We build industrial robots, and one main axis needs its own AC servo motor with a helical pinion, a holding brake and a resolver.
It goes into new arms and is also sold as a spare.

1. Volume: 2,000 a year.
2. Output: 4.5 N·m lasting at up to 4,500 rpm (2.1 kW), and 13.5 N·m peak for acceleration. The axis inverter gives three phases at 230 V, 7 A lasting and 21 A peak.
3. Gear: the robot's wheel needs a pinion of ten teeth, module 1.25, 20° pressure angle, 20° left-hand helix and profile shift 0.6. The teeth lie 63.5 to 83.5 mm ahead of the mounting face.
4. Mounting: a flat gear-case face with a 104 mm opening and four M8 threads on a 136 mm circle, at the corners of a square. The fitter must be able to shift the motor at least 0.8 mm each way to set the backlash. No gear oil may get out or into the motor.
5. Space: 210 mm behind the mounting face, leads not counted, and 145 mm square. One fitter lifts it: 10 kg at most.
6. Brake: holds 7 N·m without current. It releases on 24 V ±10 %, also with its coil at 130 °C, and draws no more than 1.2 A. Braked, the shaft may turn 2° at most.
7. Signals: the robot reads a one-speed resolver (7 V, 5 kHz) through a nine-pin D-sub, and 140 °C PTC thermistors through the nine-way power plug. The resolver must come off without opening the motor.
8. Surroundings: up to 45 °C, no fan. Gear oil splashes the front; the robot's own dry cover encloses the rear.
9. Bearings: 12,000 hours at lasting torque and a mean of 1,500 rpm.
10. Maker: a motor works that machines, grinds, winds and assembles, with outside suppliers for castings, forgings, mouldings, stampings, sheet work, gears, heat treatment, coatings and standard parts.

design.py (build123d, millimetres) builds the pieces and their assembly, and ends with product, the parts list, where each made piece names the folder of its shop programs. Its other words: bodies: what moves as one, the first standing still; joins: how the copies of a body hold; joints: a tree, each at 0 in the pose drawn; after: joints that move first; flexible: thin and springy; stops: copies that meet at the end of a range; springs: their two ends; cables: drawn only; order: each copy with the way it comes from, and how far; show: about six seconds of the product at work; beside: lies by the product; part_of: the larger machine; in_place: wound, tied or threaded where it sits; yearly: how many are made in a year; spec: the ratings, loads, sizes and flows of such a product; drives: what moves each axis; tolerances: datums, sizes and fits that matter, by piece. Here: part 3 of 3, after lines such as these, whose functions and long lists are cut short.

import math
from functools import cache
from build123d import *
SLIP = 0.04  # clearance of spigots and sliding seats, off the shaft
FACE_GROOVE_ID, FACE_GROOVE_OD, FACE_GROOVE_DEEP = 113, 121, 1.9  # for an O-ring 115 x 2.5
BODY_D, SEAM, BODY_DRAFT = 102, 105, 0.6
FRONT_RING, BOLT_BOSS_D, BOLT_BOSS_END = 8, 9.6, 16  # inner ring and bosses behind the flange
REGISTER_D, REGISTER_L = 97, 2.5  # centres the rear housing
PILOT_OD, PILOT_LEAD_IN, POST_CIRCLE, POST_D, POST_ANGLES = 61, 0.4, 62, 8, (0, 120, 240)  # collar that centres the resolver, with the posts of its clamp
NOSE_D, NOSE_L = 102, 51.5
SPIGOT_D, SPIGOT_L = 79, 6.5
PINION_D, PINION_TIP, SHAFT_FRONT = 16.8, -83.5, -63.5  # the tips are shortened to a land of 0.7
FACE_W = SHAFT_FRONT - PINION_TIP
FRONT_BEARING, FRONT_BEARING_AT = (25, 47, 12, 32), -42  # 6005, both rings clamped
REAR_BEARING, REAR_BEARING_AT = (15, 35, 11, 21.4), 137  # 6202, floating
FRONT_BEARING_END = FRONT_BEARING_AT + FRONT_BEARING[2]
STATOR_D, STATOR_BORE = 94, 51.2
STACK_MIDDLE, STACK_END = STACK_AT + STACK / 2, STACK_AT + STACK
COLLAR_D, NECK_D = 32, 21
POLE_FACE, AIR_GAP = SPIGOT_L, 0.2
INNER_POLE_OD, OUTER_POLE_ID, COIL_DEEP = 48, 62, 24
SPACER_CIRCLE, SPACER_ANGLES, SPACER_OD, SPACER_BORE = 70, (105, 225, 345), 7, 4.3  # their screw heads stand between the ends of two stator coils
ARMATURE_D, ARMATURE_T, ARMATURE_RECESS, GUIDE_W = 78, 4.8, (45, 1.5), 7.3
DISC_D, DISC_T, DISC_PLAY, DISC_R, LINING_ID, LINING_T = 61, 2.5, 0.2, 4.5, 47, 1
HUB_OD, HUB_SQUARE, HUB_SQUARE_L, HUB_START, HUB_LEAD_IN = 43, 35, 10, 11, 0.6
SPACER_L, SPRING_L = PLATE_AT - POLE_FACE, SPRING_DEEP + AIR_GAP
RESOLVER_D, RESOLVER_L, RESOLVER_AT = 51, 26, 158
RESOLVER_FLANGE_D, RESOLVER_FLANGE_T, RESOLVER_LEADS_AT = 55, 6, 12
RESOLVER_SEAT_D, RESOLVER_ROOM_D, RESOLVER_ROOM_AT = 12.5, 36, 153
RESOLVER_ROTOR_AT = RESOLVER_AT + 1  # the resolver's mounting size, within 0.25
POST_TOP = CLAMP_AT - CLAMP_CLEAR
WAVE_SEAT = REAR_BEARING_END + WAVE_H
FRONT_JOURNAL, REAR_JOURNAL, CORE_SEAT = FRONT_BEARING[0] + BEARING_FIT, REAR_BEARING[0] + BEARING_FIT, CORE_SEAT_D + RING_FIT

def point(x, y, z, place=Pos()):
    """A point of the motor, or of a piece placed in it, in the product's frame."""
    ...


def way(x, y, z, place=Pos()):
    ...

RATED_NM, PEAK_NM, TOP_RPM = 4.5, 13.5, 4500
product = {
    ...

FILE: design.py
    # Four lengths, 0.2 in all, place the resolver's rotor in its stator, and the rear bearing on its wave washer.
    "tolerances": {
        "Stator housing": {"general": "ISO 2768-mK", "datums": [[0, FACE_GROOVE_ID / 2 - 2, 0], [SPIGOT_D / 2, 0, FRONT_RING / 2]], "features": [
            {"at": [SPIGOT_D / 2, 0, FRONT_RING / 2], "size": "H7"}, {"at": [STATOR_D / 2, 0, STACK_MIDDLE], "size": [-0.035, 0], "position": 0.05},
            {"at": [REGISTER_D / 2, 0, SEAM - REGISTER_L / 2], "size": "H7", "position": 0.05}, {"at": [BODY_D / 2 - 1, 0, SEAM], "place": 0.05}]},
        "Rear housing": {"general": "ISO 2768-mK", "datums": [[BODY_D / 2 - 1, 0, SEAM], [(REGISTER_D - SLIP) / 2, 0, SEAM - 1]], "features": [
            {"at": [(REGISTER_D - SLIP) / 2, 0, SEAM - 1], "size": "h7"}, {"at": [REAR_BEARING[1] / 2, 0, REAR_BEARING_AT + 5], "size": "H7", "position": 0.03, "ra": 0.8},
            {"at": [RESOLVER_FLANGE_D / 2, 0, (RESOLVER_AT + POST_TOP) / 2], "size": "H8", "position": 0.05},
            {"at": [RESOLVER_FLANGE_D / 2 - 2, 0, RESOLVER_AT], "place": 0.05}, {"at": [REAR_BEARING[1] / 2 - 1.5, 0, WAVE_SEAT], "place": 0.05},
            {"at": [0, PILOT_OD / 2 - 1, POST_TOP], "place": 0.1}]},
        "Nose": {"general": "ISO 2768-mK", "datums": [[0, NOSE_D / 2 - 2, 0], [(SPIGOT_D - SLIP) / 2, 0, 1]], "features": [
            {"at": [(SPIGOT_D - SLIP) / 2, 0, 1], "size": "h7"}, {"at": [NOSE_D / 2, 0, -NOSE_L / 2], "size": "h7", "position": 0.05},
            {"at": [FRONT_BEARING[1] / 2, 0, FRONT_BEARING_AT + 5], "size": "H7", "position": 0.03, "ra": 0.8},
            {"at": [FRONT_BEARING[1] / 2 - 1, 0, FRONT_BEARING_END], "place": 0.05}, {"at": [INNER_POLE_OD / 2 - 3, 0, POLE_FACE], "place": 0.05, "ra": 0.8}]},
        "Shaft": {"general": "ISO 2768-mK", "datums": [[COLLAR_D / 2 - 2, 0, FRONT_BEARING_END], [FRONT_JOURNAL / 2, 0, FRONT_BEARING_AT + 5]], "features": [
            {"at": [COLLAR_D / 2 - 1, 0, HUB_START], "place": 0.1}, {"at": [NECK_D / 2 - 1.5, 0, REAR_BEARING_AT], "place": 0.05},
            {"at": [RESOLVER_SEAT_D / 2 + 0.5, 0, RESOLVER_ROTOR_AT], "place": 0.05}]},
        "Brake spacer": {"general": "ISO 2768-mK", "datums": [[(SPACER_OD + SPACER_BORE) / 4, 0, 0]], "features": [{"at": [(SPACER_OD + SPACER_BORE) / 4, 0, SPACER_L], "place": 0.01}]},
        "Brake armature": {"general": "ISO 2768-mK", "datums": [[DISC_D / 2 - 3, 0, 0]], "features": [{"at": [DISC_D / 2 - 3, 0, ARMATURE_T], "place": 0.01}]},
        "together": [["Shaft", "Pinion"]],
    },
    "spec": {
        "grams": 7500,
        "volts": 230, "watts": 2100, "rpm": TOP_RPM,
        "loads": [{"joint": "shaft", "newton_metres": PEAK_NM},
                  {"on": "Pinion-1", "newtons": 2100, "way": way(1, 0, 0), "at": point(0, 0, PINION_TIP + FACE_W / 2)}],
    },
}
